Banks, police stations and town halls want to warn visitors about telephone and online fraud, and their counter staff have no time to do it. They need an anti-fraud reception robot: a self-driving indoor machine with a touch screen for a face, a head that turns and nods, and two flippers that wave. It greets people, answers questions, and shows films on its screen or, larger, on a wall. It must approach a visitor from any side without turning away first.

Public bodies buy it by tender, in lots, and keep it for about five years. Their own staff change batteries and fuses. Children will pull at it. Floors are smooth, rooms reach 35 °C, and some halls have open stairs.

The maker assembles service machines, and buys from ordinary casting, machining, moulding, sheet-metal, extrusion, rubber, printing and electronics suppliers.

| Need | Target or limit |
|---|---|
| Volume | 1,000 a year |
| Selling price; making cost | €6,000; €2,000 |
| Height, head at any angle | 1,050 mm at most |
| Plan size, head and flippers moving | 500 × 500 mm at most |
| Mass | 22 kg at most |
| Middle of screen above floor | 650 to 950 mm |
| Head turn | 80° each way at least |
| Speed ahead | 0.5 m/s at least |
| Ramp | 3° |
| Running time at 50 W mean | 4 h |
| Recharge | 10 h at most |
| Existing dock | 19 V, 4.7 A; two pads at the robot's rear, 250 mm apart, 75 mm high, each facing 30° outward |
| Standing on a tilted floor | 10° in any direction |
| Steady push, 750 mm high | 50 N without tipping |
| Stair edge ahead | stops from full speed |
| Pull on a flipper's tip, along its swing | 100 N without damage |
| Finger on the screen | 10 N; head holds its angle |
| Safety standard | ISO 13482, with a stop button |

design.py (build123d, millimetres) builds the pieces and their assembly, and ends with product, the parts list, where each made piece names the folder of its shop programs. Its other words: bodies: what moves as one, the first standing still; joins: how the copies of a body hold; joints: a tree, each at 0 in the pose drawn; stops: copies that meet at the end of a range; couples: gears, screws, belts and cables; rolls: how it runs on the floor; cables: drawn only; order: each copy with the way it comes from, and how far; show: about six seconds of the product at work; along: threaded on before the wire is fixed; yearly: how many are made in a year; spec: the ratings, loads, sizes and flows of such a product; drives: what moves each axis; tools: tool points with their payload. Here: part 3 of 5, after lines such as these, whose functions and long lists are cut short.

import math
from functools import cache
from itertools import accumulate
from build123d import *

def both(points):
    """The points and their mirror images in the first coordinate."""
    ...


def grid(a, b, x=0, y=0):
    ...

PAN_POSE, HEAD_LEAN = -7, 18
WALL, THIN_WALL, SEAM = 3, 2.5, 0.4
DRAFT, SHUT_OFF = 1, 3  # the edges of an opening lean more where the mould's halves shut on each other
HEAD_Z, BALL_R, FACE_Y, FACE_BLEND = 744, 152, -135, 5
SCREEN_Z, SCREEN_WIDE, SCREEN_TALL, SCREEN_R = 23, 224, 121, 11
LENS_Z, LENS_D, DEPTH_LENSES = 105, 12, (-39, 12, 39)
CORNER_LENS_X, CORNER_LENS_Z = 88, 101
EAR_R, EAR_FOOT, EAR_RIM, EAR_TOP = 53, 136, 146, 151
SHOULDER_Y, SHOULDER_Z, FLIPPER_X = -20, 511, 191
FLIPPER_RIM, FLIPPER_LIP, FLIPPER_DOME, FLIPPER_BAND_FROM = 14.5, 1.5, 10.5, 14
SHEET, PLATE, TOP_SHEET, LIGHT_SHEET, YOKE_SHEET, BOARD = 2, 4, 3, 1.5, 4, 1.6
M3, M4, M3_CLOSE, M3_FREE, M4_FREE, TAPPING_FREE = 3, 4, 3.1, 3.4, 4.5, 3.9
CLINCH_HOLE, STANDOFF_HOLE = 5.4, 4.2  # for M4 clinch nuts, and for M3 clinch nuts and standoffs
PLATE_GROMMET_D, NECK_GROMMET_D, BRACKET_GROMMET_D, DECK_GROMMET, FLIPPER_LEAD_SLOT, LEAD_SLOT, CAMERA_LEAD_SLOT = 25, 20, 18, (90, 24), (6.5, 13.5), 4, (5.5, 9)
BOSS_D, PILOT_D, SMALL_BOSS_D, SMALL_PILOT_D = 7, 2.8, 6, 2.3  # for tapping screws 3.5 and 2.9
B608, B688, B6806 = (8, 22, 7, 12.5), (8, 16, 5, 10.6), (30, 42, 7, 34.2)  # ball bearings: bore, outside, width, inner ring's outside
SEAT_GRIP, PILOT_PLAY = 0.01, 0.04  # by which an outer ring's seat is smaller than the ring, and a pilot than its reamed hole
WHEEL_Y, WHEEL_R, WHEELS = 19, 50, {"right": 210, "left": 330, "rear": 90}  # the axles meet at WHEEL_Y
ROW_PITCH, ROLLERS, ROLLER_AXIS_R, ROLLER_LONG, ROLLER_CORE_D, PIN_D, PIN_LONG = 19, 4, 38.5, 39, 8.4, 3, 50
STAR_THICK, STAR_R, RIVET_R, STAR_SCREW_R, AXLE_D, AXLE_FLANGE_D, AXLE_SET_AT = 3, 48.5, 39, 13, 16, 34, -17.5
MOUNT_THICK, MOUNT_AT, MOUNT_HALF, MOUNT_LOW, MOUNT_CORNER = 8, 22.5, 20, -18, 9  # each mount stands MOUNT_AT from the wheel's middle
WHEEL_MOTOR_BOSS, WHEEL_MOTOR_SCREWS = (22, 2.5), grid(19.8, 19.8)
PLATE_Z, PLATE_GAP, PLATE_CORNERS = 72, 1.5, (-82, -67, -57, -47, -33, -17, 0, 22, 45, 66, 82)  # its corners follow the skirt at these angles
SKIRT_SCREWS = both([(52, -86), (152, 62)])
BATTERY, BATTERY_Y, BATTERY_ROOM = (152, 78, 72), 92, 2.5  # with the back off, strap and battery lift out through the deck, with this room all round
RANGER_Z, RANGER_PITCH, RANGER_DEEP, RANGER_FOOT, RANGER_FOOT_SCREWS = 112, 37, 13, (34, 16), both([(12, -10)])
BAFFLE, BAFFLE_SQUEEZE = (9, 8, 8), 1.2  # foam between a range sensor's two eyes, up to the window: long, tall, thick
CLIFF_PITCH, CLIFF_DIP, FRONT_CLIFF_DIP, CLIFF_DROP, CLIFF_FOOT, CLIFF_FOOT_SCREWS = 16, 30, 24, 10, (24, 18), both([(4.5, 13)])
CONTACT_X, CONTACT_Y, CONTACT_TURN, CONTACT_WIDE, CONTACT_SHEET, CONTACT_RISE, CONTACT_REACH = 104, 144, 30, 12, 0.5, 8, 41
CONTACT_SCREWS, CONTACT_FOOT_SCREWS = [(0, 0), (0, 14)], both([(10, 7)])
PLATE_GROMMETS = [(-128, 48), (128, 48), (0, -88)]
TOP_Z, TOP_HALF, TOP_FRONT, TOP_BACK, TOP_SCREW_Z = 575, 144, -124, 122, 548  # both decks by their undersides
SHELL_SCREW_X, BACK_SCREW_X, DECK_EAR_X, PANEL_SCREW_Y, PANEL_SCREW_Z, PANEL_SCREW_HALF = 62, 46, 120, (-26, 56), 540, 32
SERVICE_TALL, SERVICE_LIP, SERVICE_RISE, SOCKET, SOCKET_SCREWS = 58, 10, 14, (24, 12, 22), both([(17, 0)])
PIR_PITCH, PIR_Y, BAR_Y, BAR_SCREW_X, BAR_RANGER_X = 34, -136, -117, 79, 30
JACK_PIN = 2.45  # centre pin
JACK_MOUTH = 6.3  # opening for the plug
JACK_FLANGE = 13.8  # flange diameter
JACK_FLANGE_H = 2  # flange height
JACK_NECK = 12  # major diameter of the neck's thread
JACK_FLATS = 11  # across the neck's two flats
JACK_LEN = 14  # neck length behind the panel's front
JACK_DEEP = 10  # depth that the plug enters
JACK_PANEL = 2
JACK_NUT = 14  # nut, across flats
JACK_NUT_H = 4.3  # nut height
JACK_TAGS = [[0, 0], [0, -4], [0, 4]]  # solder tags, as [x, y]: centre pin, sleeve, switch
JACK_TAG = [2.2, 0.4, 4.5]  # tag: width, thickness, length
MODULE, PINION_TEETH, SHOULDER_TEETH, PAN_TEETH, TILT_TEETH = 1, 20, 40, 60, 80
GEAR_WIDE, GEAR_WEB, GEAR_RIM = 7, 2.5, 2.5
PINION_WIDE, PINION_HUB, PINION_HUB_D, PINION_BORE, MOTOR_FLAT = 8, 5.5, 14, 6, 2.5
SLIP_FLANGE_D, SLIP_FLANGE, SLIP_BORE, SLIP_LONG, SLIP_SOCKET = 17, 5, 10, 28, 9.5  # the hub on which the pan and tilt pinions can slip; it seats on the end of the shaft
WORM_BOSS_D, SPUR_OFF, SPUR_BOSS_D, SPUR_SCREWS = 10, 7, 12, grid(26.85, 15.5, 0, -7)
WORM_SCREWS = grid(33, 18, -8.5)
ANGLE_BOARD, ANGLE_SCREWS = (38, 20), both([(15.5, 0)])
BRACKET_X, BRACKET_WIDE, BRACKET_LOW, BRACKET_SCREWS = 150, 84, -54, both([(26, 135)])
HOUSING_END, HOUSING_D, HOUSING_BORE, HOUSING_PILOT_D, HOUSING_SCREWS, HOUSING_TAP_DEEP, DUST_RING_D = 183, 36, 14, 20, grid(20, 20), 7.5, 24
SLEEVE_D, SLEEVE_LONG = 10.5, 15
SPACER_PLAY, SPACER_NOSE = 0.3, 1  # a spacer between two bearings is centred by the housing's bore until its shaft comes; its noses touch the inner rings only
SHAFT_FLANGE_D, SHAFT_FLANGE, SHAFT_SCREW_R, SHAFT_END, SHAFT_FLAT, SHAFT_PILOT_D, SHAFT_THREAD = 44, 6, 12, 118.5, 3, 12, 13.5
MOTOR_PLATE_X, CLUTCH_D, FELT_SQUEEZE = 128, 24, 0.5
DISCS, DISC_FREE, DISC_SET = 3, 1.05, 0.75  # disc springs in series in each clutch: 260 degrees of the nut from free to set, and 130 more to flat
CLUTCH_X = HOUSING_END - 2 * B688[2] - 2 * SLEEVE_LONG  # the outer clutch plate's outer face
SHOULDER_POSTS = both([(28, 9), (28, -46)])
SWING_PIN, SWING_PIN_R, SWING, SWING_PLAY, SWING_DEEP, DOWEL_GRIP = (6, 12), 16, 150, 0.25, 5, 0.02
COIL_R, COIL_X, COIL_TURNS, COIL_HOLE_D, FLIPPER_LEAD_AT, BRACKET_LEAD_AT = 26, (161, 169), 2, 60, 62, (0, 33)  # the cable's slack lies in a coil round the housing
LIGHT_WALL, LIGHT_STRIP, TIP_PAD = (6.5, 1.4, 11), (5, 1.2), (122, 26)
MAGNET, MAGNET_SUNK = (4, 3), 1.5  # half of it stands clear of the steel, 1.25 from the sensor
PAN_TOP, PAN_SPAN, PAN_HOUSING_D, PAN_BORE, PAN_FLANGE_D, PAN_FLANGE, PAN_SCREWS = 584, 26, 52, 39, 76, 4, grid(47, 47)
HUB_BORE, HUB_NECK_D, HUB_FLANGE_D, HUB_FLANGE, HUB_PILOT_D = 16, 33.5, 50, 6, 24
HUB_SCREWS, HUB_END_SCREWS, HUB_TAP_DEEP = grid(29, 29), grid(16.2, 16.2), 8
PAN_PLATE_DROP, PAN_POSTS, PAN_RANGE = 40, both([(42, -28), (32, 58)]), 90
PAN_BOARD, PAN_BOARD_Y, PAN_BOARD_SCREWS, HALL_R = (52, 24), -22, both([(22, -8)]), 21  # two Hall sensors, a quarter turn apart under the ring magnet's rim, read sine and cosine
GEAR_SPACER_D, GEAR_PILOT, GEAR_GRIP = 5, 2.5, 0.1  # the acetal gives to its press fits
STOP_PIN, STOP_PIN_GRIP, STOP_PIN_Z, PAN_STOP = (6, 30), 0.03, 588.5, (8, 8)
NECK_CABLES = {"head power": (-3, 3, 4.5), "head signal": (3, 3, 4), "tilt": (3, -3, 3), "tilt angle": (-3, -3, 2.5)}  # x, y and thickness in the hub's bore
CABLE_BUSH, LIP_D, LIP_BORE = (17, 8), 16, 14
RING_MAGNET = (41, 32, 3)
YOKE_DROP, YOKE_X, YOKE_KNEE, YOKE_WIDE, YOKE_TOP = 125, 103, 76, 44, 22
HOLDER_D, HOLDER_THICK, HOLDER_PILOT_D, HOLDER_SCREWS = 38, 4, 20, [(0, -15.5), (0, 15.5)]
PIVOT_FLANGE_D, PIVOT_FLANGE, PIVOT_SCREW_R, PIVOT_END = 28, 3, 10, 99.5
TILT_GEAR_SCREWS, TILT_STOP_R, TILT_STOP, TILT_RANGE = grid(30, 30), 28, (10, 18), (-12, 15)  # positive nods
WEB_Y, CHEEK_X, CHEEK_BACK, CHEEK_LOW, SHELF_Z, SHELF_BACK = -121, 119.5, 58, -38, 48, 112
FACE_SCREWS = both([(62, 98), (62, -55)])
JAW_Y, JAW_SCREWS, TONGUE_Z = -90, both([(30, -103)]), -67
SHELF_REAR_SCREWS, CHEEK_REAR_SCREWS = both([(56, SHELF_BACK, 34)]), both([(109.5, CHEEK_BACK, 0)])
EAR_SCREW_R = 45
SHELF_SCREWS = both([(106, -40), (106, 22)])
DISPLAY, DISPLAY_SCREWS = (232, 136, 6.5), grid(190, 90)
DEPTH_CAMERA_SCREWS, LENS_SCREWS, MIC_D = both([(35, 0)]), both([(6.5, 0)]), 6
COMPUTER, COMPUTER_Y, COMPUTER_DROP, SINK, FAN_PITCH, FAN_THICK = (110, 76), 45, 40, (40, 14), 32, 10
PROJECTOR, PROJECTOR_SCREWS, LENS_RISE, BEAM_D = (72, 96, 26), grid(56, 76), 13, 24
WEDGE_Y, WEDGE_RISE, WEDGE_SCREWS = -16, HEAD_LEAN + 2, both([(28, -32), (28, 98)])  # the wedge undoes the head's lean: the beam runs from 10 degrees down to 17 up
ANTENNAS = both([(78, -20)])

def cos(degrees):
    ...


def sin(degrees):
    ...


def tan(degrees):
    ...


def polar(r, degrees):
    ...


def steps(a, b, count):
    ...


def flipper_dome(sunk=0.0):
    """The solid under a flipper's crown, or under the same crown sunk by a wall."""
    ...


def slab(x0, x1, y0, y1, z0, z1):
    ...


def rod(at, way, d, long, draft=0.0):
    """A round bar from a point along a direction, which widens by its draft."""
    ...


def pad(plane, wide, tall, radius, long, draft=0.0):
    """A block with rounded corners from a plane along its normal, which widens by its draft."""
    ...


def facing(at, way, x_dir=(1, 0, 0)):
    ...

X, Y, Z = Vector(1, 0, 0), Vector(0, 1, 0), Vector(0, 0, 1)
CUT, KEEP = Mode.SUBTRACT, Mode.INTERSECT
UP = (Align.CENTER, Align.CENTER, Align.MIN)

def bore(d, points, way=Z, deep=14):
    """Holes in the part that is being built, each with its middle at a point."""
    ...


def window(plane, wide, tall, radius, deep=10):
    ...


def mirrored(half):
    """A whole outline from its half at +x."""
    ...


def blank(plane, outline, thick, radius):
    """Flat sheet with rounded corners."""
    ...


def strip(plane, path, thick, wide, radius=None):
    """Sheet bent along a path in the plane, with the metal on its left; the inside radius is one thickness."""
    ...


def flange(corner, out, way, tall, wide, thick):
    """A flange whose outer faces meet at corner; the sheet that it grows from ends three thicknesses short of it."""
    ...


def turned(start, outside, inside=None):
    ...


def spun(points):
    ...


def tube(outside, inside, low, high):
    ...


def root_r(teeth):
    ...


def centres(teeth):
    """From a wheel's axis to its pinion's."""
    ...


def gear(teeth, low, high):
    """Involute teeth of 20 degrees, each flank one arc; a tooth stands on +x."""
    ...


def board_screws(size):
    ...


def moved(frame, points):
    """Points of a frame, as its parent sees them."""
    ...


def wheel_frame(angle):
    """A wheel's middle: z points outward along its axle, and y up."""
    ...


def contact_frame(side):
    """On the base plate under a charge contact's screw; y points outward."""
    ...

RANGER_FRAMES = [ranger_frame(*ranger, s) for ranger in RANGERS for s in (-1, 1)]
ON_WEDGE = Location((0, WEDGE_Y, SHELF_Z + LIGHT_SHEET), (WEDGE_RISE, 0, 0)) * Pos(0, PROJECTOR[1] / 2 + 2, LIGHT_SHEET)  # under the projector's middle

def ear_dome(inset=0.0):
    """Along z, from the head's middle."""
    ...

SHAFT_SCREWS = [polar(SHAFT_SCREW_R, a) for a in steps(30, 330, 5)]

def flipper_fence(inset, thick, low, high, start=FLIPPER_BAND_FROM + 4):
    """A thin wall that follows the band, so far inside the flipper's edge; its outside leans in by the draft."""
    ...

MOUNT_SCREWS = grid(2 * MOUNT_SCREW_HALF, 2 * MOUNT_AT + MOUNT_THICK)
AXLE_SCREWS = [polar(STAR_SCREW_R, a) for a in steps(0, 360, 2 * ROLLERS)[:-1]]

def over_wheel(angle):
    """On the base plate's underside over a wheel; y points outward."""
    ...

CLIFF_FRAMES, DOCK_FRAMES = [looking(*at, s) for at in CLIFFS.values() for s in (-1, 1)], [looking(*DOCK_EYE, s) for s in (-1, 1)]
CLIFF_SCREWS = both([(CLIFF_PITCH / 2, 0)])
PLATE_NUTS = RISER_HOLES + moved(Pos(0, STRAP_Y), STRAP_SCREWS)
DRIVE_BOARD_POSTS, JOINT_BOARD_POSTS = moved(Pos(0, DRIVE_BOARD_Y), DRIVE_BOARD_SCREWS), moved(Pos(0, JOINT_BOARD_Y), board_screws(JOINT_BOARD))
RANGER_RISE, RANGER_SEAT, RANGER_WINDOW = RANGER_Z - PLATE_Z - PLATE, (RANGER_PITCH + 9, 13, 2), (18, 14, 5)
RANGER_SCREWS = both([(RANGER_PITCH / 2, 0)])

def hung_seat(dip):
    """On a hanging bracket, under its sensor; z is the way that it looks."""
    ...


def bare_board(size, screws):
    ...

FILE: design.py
def make_angle_board():
    return bare_board(ANGLE_BOARD, ANGLE_SCREWS)


def make_pan_board():
    return bare_board(PAN_BOARD, PAN_BOARD_SCREWS)


# ================================================================ shoulder. z runs outward from the robot's middle, y up
PINION = (0, [(PINION_HUB_D, PINION_HUB), (MODULE * (PINION_TEETH + 2), PINION_HUB + PINION_WIDE)], [(PINION_BORE, PINION_HUB + PINION_WIDE)])


def make_pinion():
    """For a 6 mm shaft with a flat; on both shoulder motors."""
    with BuildPart() as pinion:
        add(gear(PINION_TEETH, 0, PINION_HUB + PINION_WIDE))
        add(turned(*PINION), mode=KEEP)
        bore(M3, [(PINION_HUB_D / 2 - 2, 0, PINION_HUB / 2)], X, 7)
    return pinion.part


SLIP_SEAT = SLIP_FLANGE + PINION_WIDE  # where the clutch plate lies on the pinion
SLIP_HUB = (0, [(SLIP_FLANGE_D, SLIP_FLANGE), (SLIP_BORE - 0.05, SLIP_SEAT - 0.4), (B688[0], SLIP_LONG)], [(PINION_BORE, SLIP_SOCKET), (0, SLIP_LONG)])
SLIP_FLAT_END = SLIP_SEAT - 0.3
SLIP_PINION = (0, [(MODULE * (PINION_TEETH + 2), PINION_WIDE)], [(SLIP_BORE, PINION_WIDE)])


def make_pinion_hub():
    """For a 6 mm shaft with a flat; its end is threaded M8, and its own flat drives the clutch plate."""
    with BuildPart() as hub:
        add(turned(*SLIP_HUB))
        add(slab(SHAFT_FLAT, 10, -10, 10, SLIP_FLAT_END, SLIP_LONG + 1), mode=CUT)
        bore(M3, [(SLIP_FLANGE_D / 2 - 2.5, 0, SLIP_FLANGE / 2)], X, 8)
    return hub.part


def make_slip_pinion():
    """Gripped between its hub's flange and a clutch plate; it slips at 1.1 N m, before a hand on the head can strip the wheel or the gearbox."""
    with BuildPart() as pinion:
        add(gear(PINION_TEETH, 0, PINION_WIDE))
        add(turned(*SLIP_PINION), mode=KEEP)
    return pinion.part


def make_shoulder_bracket():
    top = TOP_Z - SHOULDER_Z
    with BuildPart() as bracket:
        add(strip(Plane((0, 0, 0), x_dir=Z, z_dir=-X), [(BRACKET_X, BRACKET_LOW), (BRACKET_X, top), (BRACKET_X - 24, top)], SHEET, BRACKET_WIDE))
        on_leg = Pos(0, 0, BRACKET_X)
        bore(HOUSING_PILOT_D, moved(on_leg, [(0, 0)]))
        bore(BRACKET_GROMMET_D, moved(on_leg, [BRACKET_LEAD_AT]))
        bore(M3_FREE, moved(on_leg, HOUSING_SCREWS))
        bore(STANDOFF_HOLE, moved(on_leg, SHOULDER_POSTS))
        bore(TAPPING_FREE, both([(PANEL_SCREW_HALF, PANEL_SCREW_Z - SHOULDER_Z, BRACKET_X)]))
        bore(CLINCH_HOLE, [(x, top, z) for x, z in BRACKET_SCREWS], Y)
    return bracket.part


INNER_SEAT = CLUTCH_X + SLEEVE_LONG  # where the inner bearing begins
HOUSING = (BRACKET_X - SHEET, [(HOUSING_PILOT_D - PILOT_PLAY, BRACKET_X), (HOUSING_D, HOUSING_END)],
           [(B688[1] + 0.5, INNER_SEAT - 1), (B688[1] - SEAT_GRIP, INNER_SEAT + B688[2]), (HOUSING_BORE, HOUSING_END - B688[2]), (B688[1] - SEAT_GRIP, HOUSING_END)])
SLEEVE = (0, [(SLEEVE_D, SPACER_NOSE), (HOUSING_BORE - SPACER_PLAY, SLEEVE_LONG - SPACER_NOSE), (SLEEVE_D, SLEEVE_LONG)], [(B688[0] + 0.1, SLEEVE_LONG)])
SHAFT = (SHAFT_END, [(B688[0], HOUSING_END), (SLEEVE_D, FLIPPER_X - SHAFT_FLANGE), (SHAFT_FLANGE_D, FLIPPER_X), (SHAFT_PILOT_D, FLIPPER_X + THIN_WALL)],
         [(MAGNET[0] + 0.1, SHAFT_END + MAGNET_SUNK), (0, FLIPPER_X + THIN_WALL)])
SHAFT_FLAT_END = CLUTCH_X + 1
REBATE_HALF, REBATE_END = SWING_PIN[0] / 2 + SWING_PLAY, SWING - math.degrees(SWING_PLAY / SWING_PIN_R)


def make_shoulder_housing():
    """For two 688 bearings; +x points ahead, and what the rebate leaves behind is the stop."""
    with BuildPart() as housing:
        add(turned(*HOUSING))
        add([rod((x, y, BRACKET_X), Z, M3, HOUSING_TAP_DEEP) for x, y in HOUSING_SCREWS], mode=CUT)
        with BuildSketch(Plane.XY.offset(HOUSING_END)):
            SlotArc(Edge.make_three_point_arc(*[polar(SWING_PIN_R, a) for a in (-REBATE_END, 0, REBATE_END)]), 2 * REBATE_HALF)
        extrude(amount=-SWING_DEEP, mode=CUT)
    return housing.part


def make_sleeve():
    return turned(*SLEEVE)


def make_shoulder_shaft():
    """Its end is threaded M8 and holds the angle sensor's magnet; the flat drives the clutch plates."""
    with BuildPart() as shaft:
        add(turned(*SHAFT))
        add(slab(SHAFT_FLAT, 10, -10, 10, SHAFT_END - 1, SHAFT_FLAT_END), mode=CUT)
        bore(M3, moved(Pos(0, 0, FLIPPER_X), SHAFT_SCREWS))
        bore(SWING_PIN[0] - DOWEL_GRIP, [(SWING_PIN_R, 0, FLIPPER_X)])
    return shaft.part


def make_dust_ring():
    return tube(DUST_RING_D, B688[1] + 1, 0, FLIPPER_X - SHAFT_FLANGE - HOUSING_END + FELT_SQUEEZE)


def make_clutch_plate():
    """For an 8 mm shaft with a flat; the same in all four clutches."""
    with BuildPart() as plate:
        Cylinder(CLUTCH_D / 2, SHEET, align=UP)
        add(rod((0, 0, 0), Z, B688[0] + 0.2, SHEET) - slab(SHAFT_FLAT + 0.1, 9, -9, 9, 0, SHEET), mode=CUT)
    return plate.part


def groove(inner, outer, face, floor):
    """A ring-shaped pocket from a face down to a floor, with draft."""
    lean = abs(face - floor) * tan(3 * DRAFT)
    return spun([(inner, face), (inner + lean, floor), (outer - lean, floor), (outer, face)])


def make_shoulder_gear():
    """Free on the shaft: the clutch plates grip its two inner rings, and slip at 2 N m."""
    deep = (GEAR_WIDE - GEAR_WEB) / 2
    with BuildPart() as wheel:
        add(gear(SHOULDER_TEETH, 0, GEAR_WIDE))
        bore(B688[0] + 0.2, [(0, 0)], deep=20)
        for inner, outer in ((6.3, CLUTCH_D / 2 - 2.5), (CLUTCH_D / 2, root_r(SHOULDER_TEETH) - GEAR_RIM)):
            add([groove(inner, outer, 0, deep), groove(inner, outer, GEAR_WIDE, GEAR_WIDE - deep)], mode=CUT)
    return wheel.part


SHOULDER_MOTOR = Pos(0, -centres(SHOULDER_TEETH))
PAN_MOTOR = Location((0, centres(PAN_TEETH), 0), (0, 0, 180))
PAN_SENSOR = Pos(0, PAN_BOARD_Y)


def motor_plate(outline, motor, posts, standoffs, hole):
    with BuildPart() as plate:
        add(blank(Plane.XY, mirrored(outline), SHEET, 6))
        bore(hole, [(0, 0)])
        bore(SPUR_BOSS_D, moved(motor, [(0, 0)]))
        bore(M3_CLOSE, posts)
        bore(M3_FREE, moved(motor, SPUR_SCREWS))
        bore(STANDOFF_HOLE, standoffs)
    return plate.part


def make_shoulder_plate():
    return motor_plate([(34, -53), (34, 16)], SHOULDER_MOTOR, SHOULDER_POSTS, ANGLE_SCREWS, 17)


# ================================================================ neck
PAN_LOW, HUB_TOP = PAN_TOP - PAN_SPAN, HEAD_Z - YOKE_DROP
HUB_END = PAN_LOW
PAN_PLATE_Z = TOP_Z - PAN_PLATE_DROP - SHEET
PAN_HOUSING = (0, [(PAN_HOUSING_D, TOP_Z + TOP_SHEET - PAN_LOW), (PAN_FLANGE_D, TOP_Z + TOP_SHEET + PAN_FLANGE - PAN_LOW), (PAN_HOUSING_D, PAN_SPAN)],
               [(B6806[1] - SEAT_GRIP, B6806[2]), (PAN_BORE, PAN_SPAN - B6806[2]), (B6806[1] - SEAT_GRIP, PAN_SPAN)])
HUB_LONG = HUB_TOP + YOKE_SHEET + 1 - HUB_END  # its pilot stands through the yoke and keeps the cables off the sheet's edge
HUB = (0, [(B6806[0], PAN_TOP - HUB_END), (HUB_NECK_D, HUB_TOP - HUB_FLANGE - HUB_END), (HUB_FLANGE_D, HUB_TOP - HUB_END), (HUB_PILOT_D, HUB_LONG)],
       [(HUB_BORE, HUB_LONG)])
PAN_SPACER_LONG = PAN_SPAN - 2 * B6806[2]
PAN_SPACER = (0, [(HUB_NECK_D, SPACER_NOSE), (PAN_BORE - SPACER_PLAY, PAN_SPACER_LONG - SPACER_NOSE), (HUB_NECK_D, PAN_SPACER_LONG)], [(B6806[0] + 0.2, PAN_SPACER_LONG)])
PAN_GEAR_PAD = 1
MAGNET_SEAT = (0, [(RING_MAGNET[1] - 0.1, RING_MAGNET[2])], [(LIP_D + 0.2, RING_MAGNET[2])])


def make_pan_housing():
    """For two 6806 bearings."""
    with BuildPart() as housing:
        add(turned(*PAN_HOUSING))
        bore(M4_FREE, moved(Pos(0, 0, TOP_Z + TOP_SHEET - PAN_LOW), PAN_SCREWS))
    return housing.part


def make_pan_spacer():
    return turned(*PAN_SPACER)


def make_pan_hub():
    with BuildPart() as hub:
        add(turned(*HUB))
        bore(M4, moved(Pos(0, 0, HUB_TOP - HUB_END), HUB_SCREWS))
        bore(M3, HUB_END_SCREWS, deep=2 * HUB_TAP_DEEP)
        add(rod((0, 0, STOP_PIN_Z - HUB_END), -Y, STOP_PIN[0] - STOP_PIN_GRIP, HUB_NECK_D), mode=CUT)
    return hub.part


def make_pan_gear():
    """It hangs from z = 0, with a pilot in the hub's bore; four steel spacers drive it and take the screws' load. Its lip centres the magnet seat, and lines it for the cables."""
    floor, low, rim = -PAN_GEAR_PAD - GEAR_WEB, -PAN_GEAR_PAD - GEAR_WIDE, root_r(PAN_TEETH) - GEAR_RIM
    with BuildPart() as wheel:
        add(gear(PAN_TEETH, low, -PAN_GEAR_PAD))
        add(rod((0, 0, 0), -Z, HUB_NECK_D, PAN_GEAR_PAD + 1))
        add(rod((0, 0, floor), -Z, 2 * rim, 6, 3 * DRAFT), mode=CUT)
        add(rod((0, 0, floor), -Z, LIP_D, RING_MAGNET[2] + 1, -DRAFT))
        add(turned(-1, [(HUB_BORE + GEAR_GRIP, GEAR_PILOT)]))
        bore(LIP_BORE, [(0, 0)], deep=20)
        bore(GEAR_SPACER_D - GEAR_GRIP, HUB_END_SCREWS)
    return wheel.part


def make_magnet_seat():
    """It bears on the gear's spacers; the ring magnet is bonded round it."""
    with BuildPart() as seat:
        add(turned(*MAGNET_SEAT))
        bore(M3_FREE, HUB_END_SCREWS)
    return seat.part


def make_pan_plate():
    return motor_plate([(48, -35), (48, -10), (37, 66)], PAN_MOTOR, PAN_POSTS, moved(PAN_SENSOR, PAN_BOARD_SCREWS), NECK_GROMMET_D)


def sideways(side, x=0):
    """A frame on a sideways axis: z points outward, y up."""
    return Plane((side * x, 0, 0), x_dir=(0, side, 0), z_dir=(side, 0, 0)).location


WORM = Pos(0, -centres(TILT_TEETH))

def make_yoke():
    """Its left arm carries the tilt motor, its right arm the stop and the angle sensor."""
    foot = YOKE_X - (YOKE_DROP - YOKE_KNEE)
    left, right = sideways(1, YOKE_X), sideways(-1, YOKE_X)
    with BuildPart() as yoke:
        add(strip(Plane.XZ, [(-YOKE_X, YOKE_TOP), (-YOKE_X, -YOKE_KNEE), (-foot, -YOKE_DROP), (foot, -YOKE_DROP), (YOKE_X, -YOKE_KNEE), (YOKE_X, YOKE_TOP)], YOKE_SHEET, YOKE_WIDE))
        add(pad(Plane(left * WORM * Pos(-20, 0, -YOKE_SHEET)), 24, 32, 4, YOKE_SHEET))
        bore(HUB_PILOT_D + 0.2, [(0, 0, -YOKE_DROP)])
        bore(M4_FREE, moved(Pos(0, 0, -YOKE_DROP), HUB_SCREWS))
        bore(HOLDER_PILOT_D, both([(YOKE_X, 0, 0)]), X)
        bore(WORM_BOSS_D, moved(left * WORM, [(0, 0)]), X)
        bore(M3_FREE, moved(left, HOLDER_SCREWS) + moved(right, HOLDER_SCREWS) + moved(left * WORM, WORM_SCREWS), X)
        bore(STANDOFF_HOLE, moved(right, ANGLE_SCREWS), X)
        bore(CLINCH_HOLE, moved(right, [(0, -TILT_STOP_R)]), X)
    return yoke.part


HOLDER_END = YOKE_X + HOLDER_THICK
HOLDER = (-YOKE_SHEET, [(HOLDER_PILOT_D - PILOT_PLAY, 0), (HOLDER_D, HOLDER_THICK)], [(14, HOLDER_THICK - B688[2]), (B688[1] - SEAT_GRIP, HOLDER_THICK)])
PIVOT = (PIVOT_END - CHEEK_X, [(B688[0], HOLDER_END - CHEEK_X), (SLEEVE_D, 0), (PIVOT_FLANGE_D, PIVOT_FLANGE)], [(MAGNET[0] + 0.1, PIVOT_END - CHEEK_X + MAGNET_SUNK), (0, PIVOT_FLANGE)])
PIVOT_SCREWS = [polar(PIVOT_SCREW_R, a) for a in (90, 210, 330)]
TILT_GEAR_PAD = 2


def make_bearing_holder():
    """For a 688 bearing."""
    with BuildPart() as holder:
        add(turned(*HOLDER))
        bore(M3, HOLDER_SCREWS)
    return holder.part


def make_pivot():
    with BuildPart() as pivot:
        add(turned(*PIVOT))
        bore(M3_FREE, PIVOT_SCREWS)
    return pivot.part


def make_tilt_gear():
    """It stands on the head frame's cheek at z = 0."""
    top, floor = TILT_GEAR_PAD + GEAR_WIDE, TILT_GEAR_PAD + GEAR_WEB
    with BuildPart() as wheel:
        add(gear(TILT_TEETH, TILT_GEAR_PAD, top))
        add(groove(7.7, root_r(TILT_TEETH) - GEAR_RIM, top, floor), mode=CUT)
        add([rod((x, y, 0), Z, SMALL_BOSS_D + 0.5, top, -DRAFT) for x, y in TILT_GEAR_SCREWS])
        add([rod((x, y, 0), Z, SMALL_PILOT_D, top, -DRAFT / 2) for x, y in TILT_GEAR_SCREWS], mode=CUT)
        bore(SLEEVE_D + 0.1, [(0, 0)], deep=20)
    return wheel.part


# ================================================================ head frame
ON_WEB = Plane((0, WEB_Y, 0), x_dir=X, z_dir=-Y).location  # z points forward, y up
ON_SCREEN, ON_DEPTH_CAMERA = ON_WEB * Pos(0, SCREEN_Z), ON_WEB * Pos(0, LENS_Z)
ON_CORNERS = [ON_WEB * Pos(s * CORNER_LENS_X, CORNER_LENS_Z) for s in (-1, 1)]
EAR_SCREWS = both([(EAR_SCREW_R, 0)])
COMPUTER_POSTS = moved(Pos(0, COMPUTER_Y), board_screws(COMPUTER))


def make_head_frame():
    """A web behind the face, two cheeks on the tilt axis, and a tongue for the jaw."""
    t = LIGHT_SHEET
    side, top, back = CHEEK_X - 3 * t, SHELF_Z - 3 * t, CHEEK_BACK - 3 * t
    with BuildPart() as frame:
        add(blank(Plane(ON_WEB).offset(-t), mirrored([(70, TONGUE_Z + 3 * t), (side, CHEEK_LOW - 6), (side, top + 6), (100, 106), (58, 113)]), t, 5))
        add(strip(Plane.YZ, [(WEB_Y, TONGUE_Z + 4 * t), (WEB_Y, TONGUE_Z), (JAW_Y, TONGUE_Z), (JAW_Y, JAW_SCREWS[0][1] - 6)], t, 2 * JAW_SCREWS[1][0] + 12))
        for s in (-1, 1):
            add(flange((s * CHEEK_X, WEB_Y, (top + CHEEK_LOW) / 2), X * s, Y, back - WEB_Y, top - CHEEK_LOW, t))
            add(flange((s * CHEEK_X, (SHELF_SCREWS[0][1] + SHELF_SCREWS[2][1]) / 2, SHELF_Z), Z, X * -s, 20, 80, t))
            add(flange((s * CHEEK_X, CHEEK_BACK, 0), Y, X * -s, 16, 24, t))
            cheek = sideways(s, CHEEK_X)
            window(facing((s * CHEEK_X, -80, 3), X, Y), 48, 52, 12)
            bore(SLEEVE_D + 0.2, moved(cheek, [(0, 0)]), X)
            bore(STANDOFF_HOLE, moved(cheek, PIVOT_SCREWS), X)
            bore(M3_FREE, moved(cheek, EAR_SCREWS + (TILT_GEAR_SCREWS if s > 0 else [])), X)
        with BuildSketch(Plane(sideways(-1, CHEEK_X))):  # the stop's slot, a little longer than the range
            with BuildLine():
                CenterArc((0, 0), TILT_STOP_R, 270 - HEAD_LEAN + TILT_RANGE[0], TILT_RANGE[1] - TILT_RANGE[0])
                offset(amount=TILT_STOP[0] / 2 + 0.6)
            make_face()
        extrude(amount=2 * t, both=True, mode=CUT)
        window(facing((CHEEK_X, 16, CHEEK_LOW - 6), X, Y), 56, 30, 8)  # the tilt clutch swings here
        window(Plane(ON_SCREEN), 160, 104, 14)
        bore(M3_FREE, moved(ON_WEB, FACE_SCREWS) + moved(ON_SCREEN, DISPLAY_SCREWS) + moved(ON_DEPTH_CAMERA, DEPTH_CAMERA_SCREWS) + [p for at in ON_CORNERS for p in moved(at, LENS_SCREWS)], Y)
        for at in (ON_DEPTH_CAMERA, *ON_CORNERS, ON_WEB * Pos(0, -48)):
            window(Plane(at * Pos(0, -2)), *CAMERA_LEAD_SLOT, 1.5)
        bore(M3_FREE, [(x, JAW_Y, z) for x, z in JAW_SCREWS], Y)
        bore(STANDOFF_HOLE, CHEEK_REAR_SCREWS, Y)
        bore(STANDOFF_HOLE, moved(Pos(0, 0, SHELF_Z), SHELF_SCREWS))
    return frame.part


def make_shelf():
    t = LIGHT_SHEET
    with BuildPart() as shelf:
        add(blank(Plane.XY, mirrored([(114, -48), (114, 30), (70, 60), (70, SHELF_BACK - 3 * t)]), t, 4))
        add(flange((0, SHELF_BACK, t), Y, -Z, 22, 2 * SHELF_REAR_SCREWS[1][0] + 14, t))
        window(Plane((0, 38, 0)), 72, 86, 10)
        bore(M3_FREE, SHELF_SCREWS + ANTENNAS + COMPUTER_POSTS)
        bore(STANDOFF_HOLE, WEDGE_SCREWS)
        bore(STANDOFF_HOLE, moved(Pos(0, 0, -SHELF_Z), SHELF_REAR_SCREWS), Y)
    return shelf.part


def make_projector_wedge():
    """Its rear leg stands square to the slope, so that a driver reaches the projector's screws from below."""
    t, long = LIGHT_SHEET, PROJECTOR[1] + 2
    slope = Pos(0, 0, -SHELF_Z - t) * ON_WEDGE
    with BuildPart() as wedge:
        add(strip(Plane.YZ, [(WEDGE_SCREWS[0][1] - 6, 0), (WEDGE_Y, 0), (WEDGE_Y + long * cos(WEDGE_RISE), long * sin(WEDGE_RISE)), (WEDGE_Y + long / cos(WEDGE_RISE), 0), (WEDGE_SCREWS[2][1] + 6, 0)], t, PROJECTOR[0]))
        window(Plane(slope), 40, 56, 10)
        bore(M3_FREE, moved(slope, PROJECTOR_SCREWS), Plane(slope).z_dir, 5)
        bore(M3_FREE, WEDGE_SCREWS)
    return wedge.part


# ================================================================ bought parts
def hexagon(across_flats, low, high):
    with BuildPart() as bar:
        with BuildSketch(Plane.XY.offset(low)):
            RegularPolygon(across_flats / 2, 6, major_radius=False)
        extrude(amount=high - low)
    return bar.part


BUTTON_HEADS, FLANGE_D = {M3: (5.7, 2), M4: (7.6, 2.5)}, {M3: 6.9, M4: 9.4}  # a head's diameter and key; a flange's diameter


def make_screw(d, long):
    """ISO 7380"""
    r, tall = BUTTON_HEADS[d][0] / 2, 0.55 * d
    with BuildPart() as screw:
        add(spun([(0, -long), (0.38 * d, -long), (d / 2, 0.12 * d - long), (d / 2, 0), (r, 0), (r, 0.15 * tall), (0.78 * r, 0.65 * tall), (0.44 * r, tall), (0, tall)]))
        add(hexagon(BUTTON_HEADS[d][1], 0.35 * tall, tall), mode=CUT)
    return screw.part


def make_flange_screw(d, long):
    """ISO 7380-2"""
    with BuildPart() as screw:
        add([make_screw(d, long), tube(FLANGE_D[d], d, 0, 0.2 * d)])
    return screw.part


def make_tapping_screw(d, long):
    r, tall = 0.945 * d, 0.83 * d
    with BuildPart() as screw:
        add(spun([(0, -long), (0.1 * d, -long), (d / 2, 0.8 * d - long), (d / 2, 0), (r, 0), (r, 0.58 * tall), (0.67 * r, tall), (0, tall)]))
        add([slab(-a, a, -b, b, 0.45 * tall, tall) for a, b in ((0.5 * d, 0.11 * d), (0.11 * d, 0.5 * d))], mode=CUT)
    return screw.part


def make_set_screw(d, long):
    """ISO 4026"""
    with BuildPart() as screw:
        add(spun([(0, -long), (0.39 * d, -long), (d / 2, 0.12 * d - long), (d / 2, 0), (0, 0)]))
        add(hexagon(d / 2, -0.39 * long, 0), mode=CUT)
    return screw.part


def make_nut(d, across_flats, tall, collar=0.0):
    with BuildPart() as nut:
        add(hexagon(across_flats, 0, tall))
        if collar:
            add(rod((0, 0, tall), Z, across_flats - 0.8, collar, -20))
        bore(d, [(0, 0)], deep=2 * (tall + collar))
    return nut.part


def make_clinch_nut(d, hole, outside):
    return spun([(d / 2, -0.9), (hole / 2, -0.9), (hole / 2, 0), (outside / 2, 0), (outside / 2, d / 2), (d / 2, d / 2)])


def make_standoff(long):
    return tube(STANDOFF_HOLE, M3, 0, long)


def make_pillar(long, across_flats=5.5, d=M3, deep=8):
    """Hexagon standoff, tapped in both ends."""
    with BuildPart() as pillar:
        add(hexagon(across_flats, 0, long))
        bore(d, [(0, 0, 0), (0, 0, long)], deep=2 * deep)
    return pillar.part


def make_rivet():
    """Semi-tubular, as set: only its hollow tip is rolled over, so that its shank doesn't swell in the nylon."""
    end = -2 * STAR_THICK
    return spun([(0, end + 0.4), (1.05, end), (1.05, end - 0.4), (1.4, end - 0.8), (1.9, end - 0.8), (2.25, end - 0.4), (2.25, end), (1.5, end), (1.5, 0), (2.75, 0), (2.75, 0.2), (1.5, 0.7), (0, 0.9)])


def make_pin(d, long):
    """ISO 8734"""
    return turned(0, [(d, long)])


def make_inner_ring(size):
    return tube(size[3], size[0], 0, size[2])


def make_outer_ring(size):
    return tube(size[1], size[3] + 0.5, 0, size[2])


def make_disc_spring():
    """DIN 2093 B 16, drawn unloaded."""
    return spun([(8, 0), (8, 0.6), (4.1, DISC_FREE), (4.1, DISC_FREE - 0.6)])


def make_spacer(d, long, hole=4.3):
    return tube(d, hole, 0, long)


def make_cable_bush():
    """Slit, and squeezed into the hub's bore: it grips the neck's cables, so that they twist only below it."""
    with BuildPart() as bush:
        add(turned(0, [CABLE_BUSH]))
        add([rod((x, y, 0), Z, d, CABLE_BUSH[1]) for x, y, d in NECK_CABLES.values()], mode=CUT)
    return bush.part


def make_magnet():
    return turned(0, [MAGNET])


def make_ring_magnet():
    return tube(*RING_MAGNET[:2], 0, RING_MAGNET[2])


def grommet_section(panel, hole, wall):
    """Its lower lip is a tapered barb, which is pushed through the hole."""
    r = hole / 2
    lip, barb, inside = r + 1.8, r + 0.44 * wall, r - wall
    return [(inside + 0.5, 2), (lip - 0.8, 2), (lip, 1.2), (lip, 0), (r, 0), (r, -panel), (barb, -panel), (barb, -panel - 0.6), (r - 0.3, -panel - 2), (inside + 0.5, -panel - 2), (inside, -panel), (inside, 0)]


def make_grommet(panel, hole, wall=2.5):
    return spun(grommet_section(panel, hole, wall))


def make_deck_grommet(wall=2.5):
    """Oblong: two straights and two half rounds."""
    long, wide = DECK_GROMMET
    half = (long - wide) / 2
    with BuildPart() as grommet:
        for s in (-1, 1):
            with BuildSketch(facing((s * half, 0, 0), X * -s, Y * -s)) as section:
                Polygon(*grommet_section(SHEET, wide, wall), align=None)
            revolve(axis=Axis((s * half, 0, 0), Z), revolution_arc=180)
            extrude(section.sketch, 2 * half, X * -s)
    return grommet.part


WHEEL_MOTOR_PLUG, SPUR_PLUG, WORM_PLUG = (21, 0, -103.5), (0, -18, -66.8), (-70.5, 0, -12.5)


def make_wheel_motor():
    """Planetary gearbox, can and encoder, from the front face down."""
    with BuildPart() as motor:
        add(turned(-110.5, [(32, -96.5), (35.2, -39.5), (36, 0), WHEEL_MOTOR_BOSS], [(0, -7), (8.2, WHEEL_MOTOR_BOSS[1])]))
        add(slab(12, WHEEL_MOTOR_PLUG[0], -7.5, 7.5, WHEEL_MOTOR_PLUG[2] - 2.5, WHEEL_MOTOR_PLUG[2] + 2.5))
        bore(M3, WHEEL_MOTOR_SCREWS)
    return motor.part


def make_motor_shaft(d, low, high, flat, flat_long):
    with BuildPart() as shaft:
        add(turned(low, [(d, high)]))
        add(slab(flat, d, -d, d, high - flat_long, high), mode=CUT)
    return shaft.part


def make_spur_motor():
    with BuildPart() as motor:
        add(Pos(0, -SPUR_OFF) * turned(-70.3, [(14, -61.4), (32.5, -59.8), (10, -57.3), (34.5, -26.5), (37, 0)]))
        add([rod((0, 0, 0), Z, SPUR_BOSS_D - PILOT_PLAY, 6), slab(-7.5, 7.5, SPUR_PLUG[1] - 3, SPUR_PLUG[1] + 3, SPUR_PLUG[2], -60)])
        bore(M3, SPUR_SCREWS, deep=10)
        bore(PINION_BORE + 0.06, [(0, 0)], deep=12)
    return motor.part


def make_worm_motor():
    with BuildPart() as motor:
        add(pad(Plane((-8.5, 0, -25)), 46, 32, 3, 25))
        add([rod((-31.5, 0, WORM_PLUG[2]), -X, 24.4, 31), rod((-62.5, 0, WORM_PLUG[2]), -X, 9.8, 2.4), rod((0, 0, 0), Z, WORM_BOSS_D - PILOT_PLAY, 0.8)])
        add([slab(WORM_PLUG[0], -62, y - 0.25, y + 0.25, WORM_PLUG[2] - 1.4, WORM_PLUG[2] + 1.4) for y in (-8, 8)])
        bore(M3, WORM_SCREWS, deep=10)
        bore(PINION_BORE + 0.1, [(0, 0)], deep=52)
    return motor.part


def make_battery():
    with BuildPart() as pack:
        Box(*BATTERY, align=UP)
        fillet(pack.edges(), 5)
    return pack.part


RANGER_PLUG = (0, -12.5, 3.5)


def make_ranger():
    """It looks along z; its plug points down."""
    with BuildPart() as ranger:
        add([slab(-14.75, 14.75, -6.5, 6.5, 0, 7), slab(-14.75, 14.75, -4.2, 4.2, 0, RANGER_DEEP), pad(Plane.XY, 44.5, 7.5, 3.5, 1.5), slab(-5, 5, RANGER_PLUG[1], -6, 1, 6)])
        add([rod((x, 0, RANGER_DEEP), Z, 6.5, 0.5) for x in (-10, 9)])
        bore(3.2, RANGER_SCREWS)
    return ranger.part


def make_small_sensor():
    """A cliff sensor or a dock receiver: its eye stands in a rubber hood."""
    with BuildPart() as sensor:
        add([pad(Plane.XY, CLIFF_PITCH + 7, 8, 3, BOARD), pad(Plane.XY, 8, 6, 2, 7)])
        bore(3.2, CLIFF_SCREWS)
    return sensor.part


def make_panel_socket():
    """A socket or fuse holder with two ears, whose mouth faces +z."""
    wide, tall, deep = SOCKET
    with BuildPart() as socket:
        add([pad(Plane.XY.offset(6 - deep), wide, tall, 1.5, deep), pad(Plane.XY, 2 * SOCKET_SCREWS[1][0] + 8, tall + 3, 3, 2)])
        add(pad(Plane.XY.offset(-4), wide - 3, tall - 3, 1, 11), mode=CUT)
        bore(3.2, SOCKET_SCREWS)
    return socket.part


def make_presence_sensor():
    with BuildPart() as sensor:
        add([pad(Plane.XY.offset(-BOARD), PIR_PITCH + 8, 22, 2, BOARD), spun([(0, 0), (10, 0), (10, 4), (8.5, 8), (5, 10.5), (0, 11.5)]), slab(-5, 5, -3, 3, -8, -1)])
        bore(3.2, both([(PIR_PITCH / 2, 0)]))
    return sensor.part


def make_speaker(size):
    """The flange's back lies on z = 0 and the sound goes to +z."""
    wide, cut, pitch, hole, basket, magnet, deep = size
    rim, foot = cut / 2 - 0.6, min(magnet / 2 + 3, cut / 2 - 2)
    with BuildPart() as speaker:
        add(pad(Plane.XY, wide, wide, (wide - pitch) * 0.7, 0.8))
        add(spun([(0, -deep), (magnet / 2, -deep), (magnet / 2, -basket), (foot, -basket), (rim, 0), (rim, 2), (0, 2)]))
        add(spun([(0, 0.1 * wide - basket), (0.14 * wide, 2.5 - basket), (rim - 0.09 * wide, 1), (rim - 0.09 * wide, 2), (0, 2)]), mode=CUT)
        bore(hole, grid(pitch, pitch))
    return speaker.part


def make_stop_button():
    return spun([(0, -9.5), (8, -9.5), (8, 0), (10, 0), (10, 5), (6.5, 5), (6.5, 13), (15, 13), (15, 20), (12.5, 25), (8, 27), (0, 27)])


def make_stop_nut():
    return tube(20, 16, 0, 4)


STOP_PINS = (8.8, 13.3)


def make_stop_contacts():
    with BuildPart() as contacts:
        add([pad(Plane.XY.offset(-15.5), 20, 20, 2, 6), slab(-8.7, 8.7, -8.9, 8.9, -28, -15)] + [slab(x - 1.4, x + 1.4, y - 0.25, y + 0.25, -34, -27) for x, y in grid(*STOP_PINS)])
    return contacts.part


def make_rocker():
    with BuildPart() as rocker:
        add([slab(-10.5, 10.5, -7.5, 7.5, 0, 2), slab(-9.5, 9.5, -6.35, 6.35, -11, 0)] + [slab(x - 0.4, x + 0.4, -2.4, 2.4, -17.1, -11) for x in (-3.5, 3.5)])
        with BuildSketch(Plane.XZ):
            Polygon((-8.3, 2), (8.3, 2), (8.3, 5.1), (-8.3, 2.8), align=None)
        extrude(amount=5, both=True)
    return rocker.part


def make_jack_body():
    with BuildPart() as body:
        Cylinder(JACK_NECK / 2, JACK_LEN, align=(Align.CENTER, Align.CENTER, Align.MAX))
        Box(JACK_NECK, JACK_FLATS, 2 * JACK_LEN, mode=Mode.INTERSECT)  # two flats keep it from turning
        Cylinder(JACK_FLANGE / 2, JACK_FLANGE_H, align=(Align.CENTER, Align.CENTER, Align.MIN))
        chamfer(body.edges().group_by(Axis.Z)[-1], 0.5)
        with Locations((0, 0, JACK_FLANGE_H)):
            Cylinder(JACK_MOUTH / 2, JACK_DEEP, align=(Align.CENTER, Align.CENTER, Align.MAX), mode=Mode.SUBTRACT)
    return body.part


def make_jack_metal():
    wide, thick, long = JACK_TAG
    with BuildPart() as metal:
        with Locations((0, 0, JACK_FLANGE_H - JACK_DEEP)):
            Cylinder(JACK_PIN / 2, JACK_DEEP - 1, align=(Align.CENTER, Align.CENTER, Align.MIN))
        fillet(metal.edges().group_by(Axis.Z)[-1], 0.3 * JACK_PIN)
        for x, y in JACK_TAGS:
            with Locations((x, y, -JACK_LEN - long / 2)):
                Box(wide, thick, long)
            with Locations(Location((x, y, -JACK_LEN - 0.65 * long), (90, 0, 0))):
                Cylinder(0.28 * wide, 2, mode=Mode.SUBTRACT)  # wire eye
    return metal.part


def make_jack_nut():
    with BuildPart() as nut:
        with BuildSketch(Plane.XY.offset(-JACK_PANEL)):
            RegularPolygon(JACK_NUT / 2, 6, major_radius=False, rotation=30)
            Circle(JACK_NECK / 2 + 0.02, mode=Mode.SUBTRACT)
        extrude(amount=-JACK_NUT_H)
    return nut.part


FACE_DEEP = WEB_Y - FACE_Y  # from the head frame's web to the face


def make_display():
    """Its cover glass fills the hood's window."""
    back = FACE_DEEP - THIN_WALL - DISPLAY[2]
    with BuildPart() as display:
        add(pad(Plane.XY.offset(back), *DISPLAY[:2], 3, DISPLAY[2]))
        add(pad(Plane.XY.offset(FACE_DEEP - THIN_WALL), SCREEN_WIDE - 0.5, SCREEN_TALL - 0.5, SCREEN_R - 0.25, THIN_WALL))
        add([rod((x, y, 0), Z, 7, back) for x, y in DISPLAY_SCREWS] + [slab(-40, 40, -25, 25, 1, back)])
        bore(M3, DISPLAY_SCREWS, deep=12)
    return display.part


def make_lens_module(wide, lenses, screws, ports=()):
    """A camera or lamp behind the brow, whose barrels fill their holes in the face; ports: of its microphones."""
    with BuildPart() as module:
        add(pad(Plane.XY, wide, LENS_D + 0.5, 3, FACE_DEEP - THIN_WALL - 0.5))
        add([rod((x, 0, 1), Z, LENS_D - 0.5, FACE_DEEP - 1.2) for x in lenses])
        add([rod((x, 0, FACE_DEEP - 0.8), Z, LENS_D - 6, 1, 45) for x in lenses], mode=CUT)
        bore(M3, screws, deep=12)
        for x, z in ports:
            add(Pos(x, z - LENS_Z) * tube(4.4, 2, 1, FACE_DEEP - THIN_WALL))
            bore(2, [(x, z - LENS_Z, FACE_DEEP)], deep=12)
    return module.part


def make_microphone():
    return turned(0, [(MIC_D, 2.7)])


def make_computer():
    """Its processor stands on the board's middle."""
    wide, deep = COMPUTER
    with BuildPart() as computer:
        add(bare_board(COMPUTER, board_screws(COMPUTER)))
        add([slab(-10, 10, -10, 10, BOARD, BOARD + 2), slab(-42, 42, 1 - deep / 2, 7 - deep / 2, BOARD, BOARD + 6)])
        add([slab(x - 7, x + 7, -8, 8, BOARD, BOARD + 1.2) for x in (-32, 32)] + [slab(x - 3, x + 3, -22, 22, BOARD, BOARD + 6) for x in (4 - wide / 2, wide / 2 - 4)])
    return computer.part


def make_heat_sink():
    side, tall = SINK
    with BuildPart() as sink:
        add(slab(-side / 2, side / 2, -side / 2, side / 2, 0, tall))
        add([slab(x - 1.3, x + 1.3, -side, side, 3, tall) for x in steps(-11.4, 11.4, 6)], mode=CUT)
        bore(M3, moved(Pos(0, 0, tall), grid(FAN_PITCH, FAN_PITCH)), deep=16)
    return sink.part


def make_fan_frame():
    with BuildPart() as frame:
        add(pad(Plane.XY, SINK[0], SINK[0], 3.4, FAN_THICK))
        bore(37.4, [(0, 0, 5)])
        add([rod((0, 0, 0), Z, 21, 2)] + [Rot(0, 0, a) * slab(9, 19, -1.9, 1.9, 0, 2) for a in (30, 150, 270)])
        bore(3.5, moved(Pos(0, 0, 5), grid(FAN_PITCH, FAN_PITCH)))
    return frame.part


def make_fan_rotor():
    with BuildPart() as rotor:
        add([rod((0, 0, 2.4), Z, 21, 7.1)] + [Rot(0, 0, a) * Location((0, 0, 6), (38, 0, 0)) * slab(9, 17.5, -4.2, 4.2, -0.4, 0.4) for a in steps(0, 360, 7)[:-1]])
    return rotor.part


def make_projector():
    with BuildPart() as projector:
        add([pad(Plane.XY, *PROJECTOR[:2], 4, PROJECTOR[2]), rod((0, PROJECTOR[1] / 2 - 1, LENS_RISE), Y, 20, 14)])
        bore(M3, PROJECTOR_SCREWS, deep=12)
    return projector.part


def make_antenna():
    return turned(0, [(10, 8), (7, 48)], [(M3, 6), (0, 48)])


def make_touch_foil():
    """Stuck inside an ear's dome, with its controller on its middle."""
    with BuildPart() as foil:
        add(rod((0, 0, EAR_FOOT), Z, 60, 20))
        add(ear_dome(THIN_WALL), mode=KEEP)
        add(ear_dome(THIN_WALL + 0.2), mode=CUT)
        add(pad(Plane.XY.offset(EAR_TOP - THIN_WALL - 1.6), 6, 6, 0.5, 1.5))
    return foil.part


def make_tip_foil():
    """Stuck inside a flipper's tip."""
    with BuildPart() as foil:
        add(rod((TIP_PAD[0], 0, FLIPPER_RIM), Z, TIP_PAD[1], 20))
        add(flipper_dome(THIN_WALL), mode=KEEP)
        add(flipper_dome(THIN_WALL + 0.2), mode=CUT)
    return foil.part


def make_light_strip():
    """Stuck on the flipper's high fence, and facing the band."""
    (inset, _, top), (wide, thick) = LIGHT_WALL, LIGHT_STRIP
    with BuildPart() as strip:
        add(flipper_fence(inset - thick, thick + 0.1, top - 0.5 - wide, top - 0.5, FLIPPER_BAND_FROM + 8))
    return strip.part


# ================================================================ where each copy goes, on which link, and in which order
PLACES, WHERE, BODIES = {}, {}, {"frame": []}
JOINS, JOINTS, STOPS, COUPLES, DRIVES = [], [], [], [], []
FLIP, OUT_BEHIND, LEFT_RIGHT = Rot(180, 0, 0), Y * 280, ("Right", "Left")
# Screws that clamp metal go in with medium threadlocker. None touches a shell: the flanged screws there, and those through a flipper's washer, have a dry nylon patch,
# and are tightened to 0.25 N m (M3) or 0.65 N m (M4), which loads the ABS with 15 MPa at most.


def triple(vector):
    return [round(v, 4) + 0.0 for v in vector]


def turned_by(frame, way):
    return (frame * Pos(way)).position - frame.position


def spots(frame, points, z=0.0, turn=Location()):
    return [frame * Pos(Vector(p) + Z * z) * turn for p in points]


def toward(points, way, by=0.0, frame=Location()):
    """Places at the points, moved along way and with z along it."""
    return [frame * Plane(Vector(p) + way * by, z_dir=way).location for p in points]


def place(name, body, places):
    copies = []
    for at in places if isinstance(places, list) else [places]:
        PLACES.setdefault(name, []).append(at)
        copies.append(f"{name}-{len(PLACES[name])}")
        WHERE[copies[-1]] = at
    BODIES.setdefault(body, []).extend(copies)
    return copies


def placed(name, piece):
    return [at * piece for at in PLACES[name]]


def hinge(name, on, frame, axis=Z, **more):
    JOINTS.append({"name": name, "type": "hinge", "on": on, "moves": name, "at": triple(frame.position), "axis": triple(turned_by(frame, axis)), **more})


class Bench:
    """The steps in which one group is put together; a way is given in the coordinates of the copy that comes."""

    def __init__(self, body="frame"):
        self.body, self.steps = body, []

    def come(self, what, way, travel, then):
        """then: a further move, in the robot's coordinates, that leads out of a closed room."""
        self.steps.append({"put": what, "path": [triple(way * travel), triple(then)]} if then else {"put": what, "from": triple(way), "travel": travel})

    def step(self, copies, way=Z, travel=30, then=None):
        self.come(copies, turned_by(WHERE[copies[0]], way), travel, then)
        return copies[0]

    def put(self, name, places, way=Z, travel=30, then=None, **joins):
        copies = place(name, self.body, places)
        JOINS.extend([copy, other, kind] for kind, other in joins.items() for copy in copies)
        return self.step(copies, way, travel, then)

    def take(self, name, group, way, travel, then=None):
        self.steps.append({"group": name, "steps": group.steps})
        self.come(["@" + name], way, travel, then)

    def bearing(self, kind, at, way, housing, body):
        outer, inner = place(f"Bearing {kind} outer ring", self.body, at), place(f"Bearing {kind} inner ring", body, at)
        JOINS.append([outer[0], housing, "press"])
        self.step(outer + inner, way, 30)
        return inner[0]


def roller_row(name, body, row):
    bench = Bench(body)
    star = bench.put("Wheel star", row * FLIP)
    for k, angle in enumerate(steps(0, 360, ROLLERS)[:-1]):
        at, roller = row * Rot(0, 0, angle) * Location((ROLLER_AXIS_R, 0, 0), (90, 0, 0)), Bench(f"{name} roller {k + 1}")
        roller.put("Roller tyre", at, travel=45, overmould=roller.put("Roller core", at))
        roller.step(place("Roller pin", body, at * Pos(0, 0, -PIN_LONG / 2)), travel=55)
        bench.take(roller.body, roller, turned_by(row, Z), 30)
        hinge(roller.body, body, at)
    bench.put("Wheel star", row)
    bench.put("Rivet", spots(row, [polar(RIVET_R, a + 45) for a in steps(0, 360, ROLLERS)[:-1]], STAR_THICK), stake=star)
    return bench


def wheel_unit(side):
    at, body = wheel_frame(WHEELS[side]).location, f"{side} wheel"
    face = at * Pos(0, 0, -MOUNT_AT - MOUNT_THICK)
    wheel = Bench(body)
    wheel.put("Wheel axle", at)
    for name, row in ((f"{side} outer", at * Pos(0, 0, ROW_PITCH / 2)), (f"{side} inner", at * FLIP * Location((0, 0, ROW_PITCH / 2), (0, 0, 45)))):
        wheel.take(f"{name} row", roller_row(name, body, row), turned_by(row, Z), 40)
        wheel.put("Screw M3x12", spots(row, AXLE_SCREWS[::2], STAR_THICK))
    unit, mount = Bench(), Bench()
    unit.put("Motor mount", at * Location((0, 0, -MOUNT_AT), (0, 180, 0)))
    motor = place("Wheel motor", "frame", face) + place("Wheel motor shaft", body, face)
    unit.step(motor, -Z)
    unit.put("Screw M3x12", spots(at, WHEEL_MOTOR_SCREWS, -MOUNT_AT))
    unit.take(body, wheel, turned_by(at, Z), 40)
    unit.step(place("Set screw M4", body, toward([(AXLE_D / 2, 0, AXLE_SET_AT)], X, frame=at)), travel=50)
    mount.bearing("608", at * Pos(0, 0, MOUNT_AT), -Z, mount.put("Bearing mount", at * Location((0, 0, MOUNT_AT + MOUNT_THICK), (0, 180, 0))), body)
    unit.take(f"{side} bearing mount", mount, turned_by(at, Z), 20)
    hinge(body, "frame", at)
    DRIVES.append({"joint": body, "by": motor, "rated": 1.5, "peak": 2.2, "speed": 660})
    return unit, face


def sensor_nuts(bench, at, screws, carrier):
    bench.put("Clinch nut M3", spots(at, screws, -LIGHT_SHEET, FLIP), travel=6, press=carrier)


def ranger(bench, name, at):
    unit = Bench()
    unit.put("Sensor baffle", at * Location((BAFFLE[2] / 2, 0, RANGER_DEEP), (0, -90, 0)), X, glue=unit.put("Range sensor", at))
    bench.take(name, unit, turned_by(at, Z), 30)
    bench.put("Screw M3x5", spots(at, RANGER_SCREWS, 1.5))
    return at


def hung_sensor(name, bracket, frame, dip):
    """On its bracket, under the base plate."""
    unit, at = Bench(), UNDER_PLATE * frame * hung_seat(dip)
    sensor_nuts(unit, at, CLIFF_SCREWS, unit.put(bracket, UNDER_PLATE * frame))
    unit.put(name, at)
    unit.put("Screw M3x5", spots(at, CLIFF_SCREWS, BOARD))
    robot.take(f"{name.lower()} {len(PLACES[name])}", unit, -Z, 50)
    robot.put("Screw M3x5", spots(UNDER_PLATE * frame, CLIFF_FOOT_SCREWS, -LIGHT_SHEET, FLIP), travel=50)
    return at


def sensor_board(bench, at):
    """It hangs on its two standoffs; the chip is on its top."""
    bench.put("Angle board", at, -Z)
    bench.put("Screw M3x6", spots(at, ANGLE_SCREWS, 0, FLIP))
    return at


def clutch_stack(bench, body, at):
    """From a wheel's face along z: a plate, the disc springs face to face and back to back, and the nut, which is turned down until the wheel slips at its torque on a gauge."""
    plate = bench.step(place("Clutch plate", body, at))
    for k in range(DISCS):
        seat = at * Pos(0, 0, SHEET + k * DISC_SET)
        bench.step(place("Disc spring", body, seat * Pos(0, 0, DISC_FREE) * FLIP if k % 2 else seat), -Z if k % 2 else Z)
    bench.step(place("Lock nut M8", body, at * Pos(0, 0, SHEET + DISCS * DISC_SET)))
    return plate


def pinion_turn(teeth, tooth, line):
    """How far a pinion is turned to mesh with a wheel that has a tooth at one angle, if it lies toward the other."""
    return Rot(0, 0, line + 180 + 180 / PINION_TEETH - (tooth - line) * teeth / PINION_TEETH)


def gear_drive(bench, joint, wheel, teeth, motor, face, shaft, hub, rating, slips=False):
    """A gear motor behind its plate, with the pinion on its shaft, fast or in a clutch; hub is the place of what sits on the shaft."""
    body = f"{joint} pinion"
    driver = f"{joint} clutch" if slips else body  # when the joint is held, the shaft and the hub turn on inside the pinion
    unit = place(motor, bench.body, face) + place(f"{motor} shaft", driver, shaft)
    bench.step(unit, -Z)
    if motor == "Joint motor":
        bench.put("Screw M3x5", spots(face, SPUR_SCREWS, SHEET))
    else:
        bench.put("Screw M3x8", spots(face, WORM_SCREWS, YOKE_SHEET))
    axis = next(Vector(j["axis"]) for j in JOINTS if j["name"] == joint)
    hinge(body, bench.body, shaft, Z * round(axis.dot(turned_by(shaft, Z))))
    if slips:  # the clutch is built and set on a mandrel with a flat, so that no gearbox takes the nut's torque
        clutch = Bench(driver)
        clutch.put("Pinion hub", hub)
        pinion = clutch.step(place("Slip pinion", body, hub * Pos(0, 0, SLIP_FLANGE)))
        hinge(driver, body, shaft, holds_by=[clutch_stack(clutch, driver, hub * Pos(0, 0, SLIP_SEAT)), pinion])
        bench.take(driver, clutch, turned_by(face, Z), 20)
    else:
        pinion = bench.step(place("Pinion", driver, hub), -Z, 20)
    bench.step(place("Set screw M3", driver, toward([(MOTOR_FLAT + 4, 0, (SLIP_FLANGE if slips else PINION_HUB) / 2)], X, frame=hub)), travel=8)
    COUPLES.append({"follows": body, "drive": joint, "ratio": -teeth / PINION_TEETH, "between": [pinion, wheel]})
    DRIVES.append({"joint": joint, "by": unit, **rating})


# ---------------------------------------------------------------- base
robot = Bench()
UNDER_PLATE, ON_PLATE = Pos(0, 0, PLATE_Z), Pos(0, 0, PLATE_Z + PLATE)
base_plate = robot.put("Base plate", UNDER_PLATE)
robot.put("Clinch nut M4", spots(ON_PLATE, SKIRT_SCREWS), press=base_plate)
robot.put("Clinch nut M4", spots(UNDER_PLATE, PLATE_NUTS, 0, FLIP), press=base_plate)
robot.put("Standoff M3x14", spots(UNDER_PLATE, DRIVE_BOARD_POSTS), -Z, press=base_plate)
robot.put("Plate grommet", spots(ON_PLATE, PLATE_GROMMETS))
CLIFF_SENSORS = [hung_sensor("Cliff sensor", "Front cliff bracket", frame, FRONT_CLIFF_DIP) for frame in CLIFF_FRAMES[:2]]
CLIFF_SENSORS += [hung_sensor("Cliff sensor", "Cliff bracket", frame, CLIFF_DIP) for frame in CLIFF_FRAMES[2:]]
DOCK_RECEIVERS = [hung_sensor("Dock receiver", "Receiver bracket", frame, 0) for frame in DOCK_FRAMES]
WHEEL_MOTORS, BASE_RANGERS = {}, []
for side, angle in WHEELS.items():
    unit, WHEEL_MOTORS[side] = wheel_unit(side)
    robot.take(f"{side} wheel unit", unit, -Z, 60)
    robot.put("Screw M4x12", spots(ON_PLATE * over_wheel(angle), MOUNT_SCREWS), travel=40)
for k, frame in enumerate(RANGER_FRAMES, 1):
    unit, at = Bench(), ON_PLATE * frame * Location((0, 0, RANGER_RISE), (90, 0, 0))
    sensor_nuts(unit, at, RANGER_SCREWS, unit.put("Sensor bracket", ON_PLATE * frame))
    robot.take(f"sensor bracket {k}", unit, Z, 50)
    robot.put("Screw M3x5", spots(ON_PLATE * frame, RANGER_FOOT_SCREWS, LIGHT_SHEET), travel=50)
    BASE_RANGERS.append(ranger(robot, f"base sensor {k}", at))

for side in (-1, 1):
    robot.put("Contact holder", contact_frame(side))
    robot.put("Tapping screw 2.9x9.5", spots(contact_frame(side), CONTACT_FOOT_SCREWS, -PLATE, FLIP))
    robot.put("Charge contact", contact_frame(side) * Pos(0, 0, CONTACT_RISE))
    robot.put("Tapping screw 2.9x6.5", spots(contact_frame(side), CONTACT_SCREWS, CONTACT_RISE + CONTACT_SHEET))
robot.put("Battery tray", ON_PLATE * Pos(0, BATTERY_Y), travel=50)
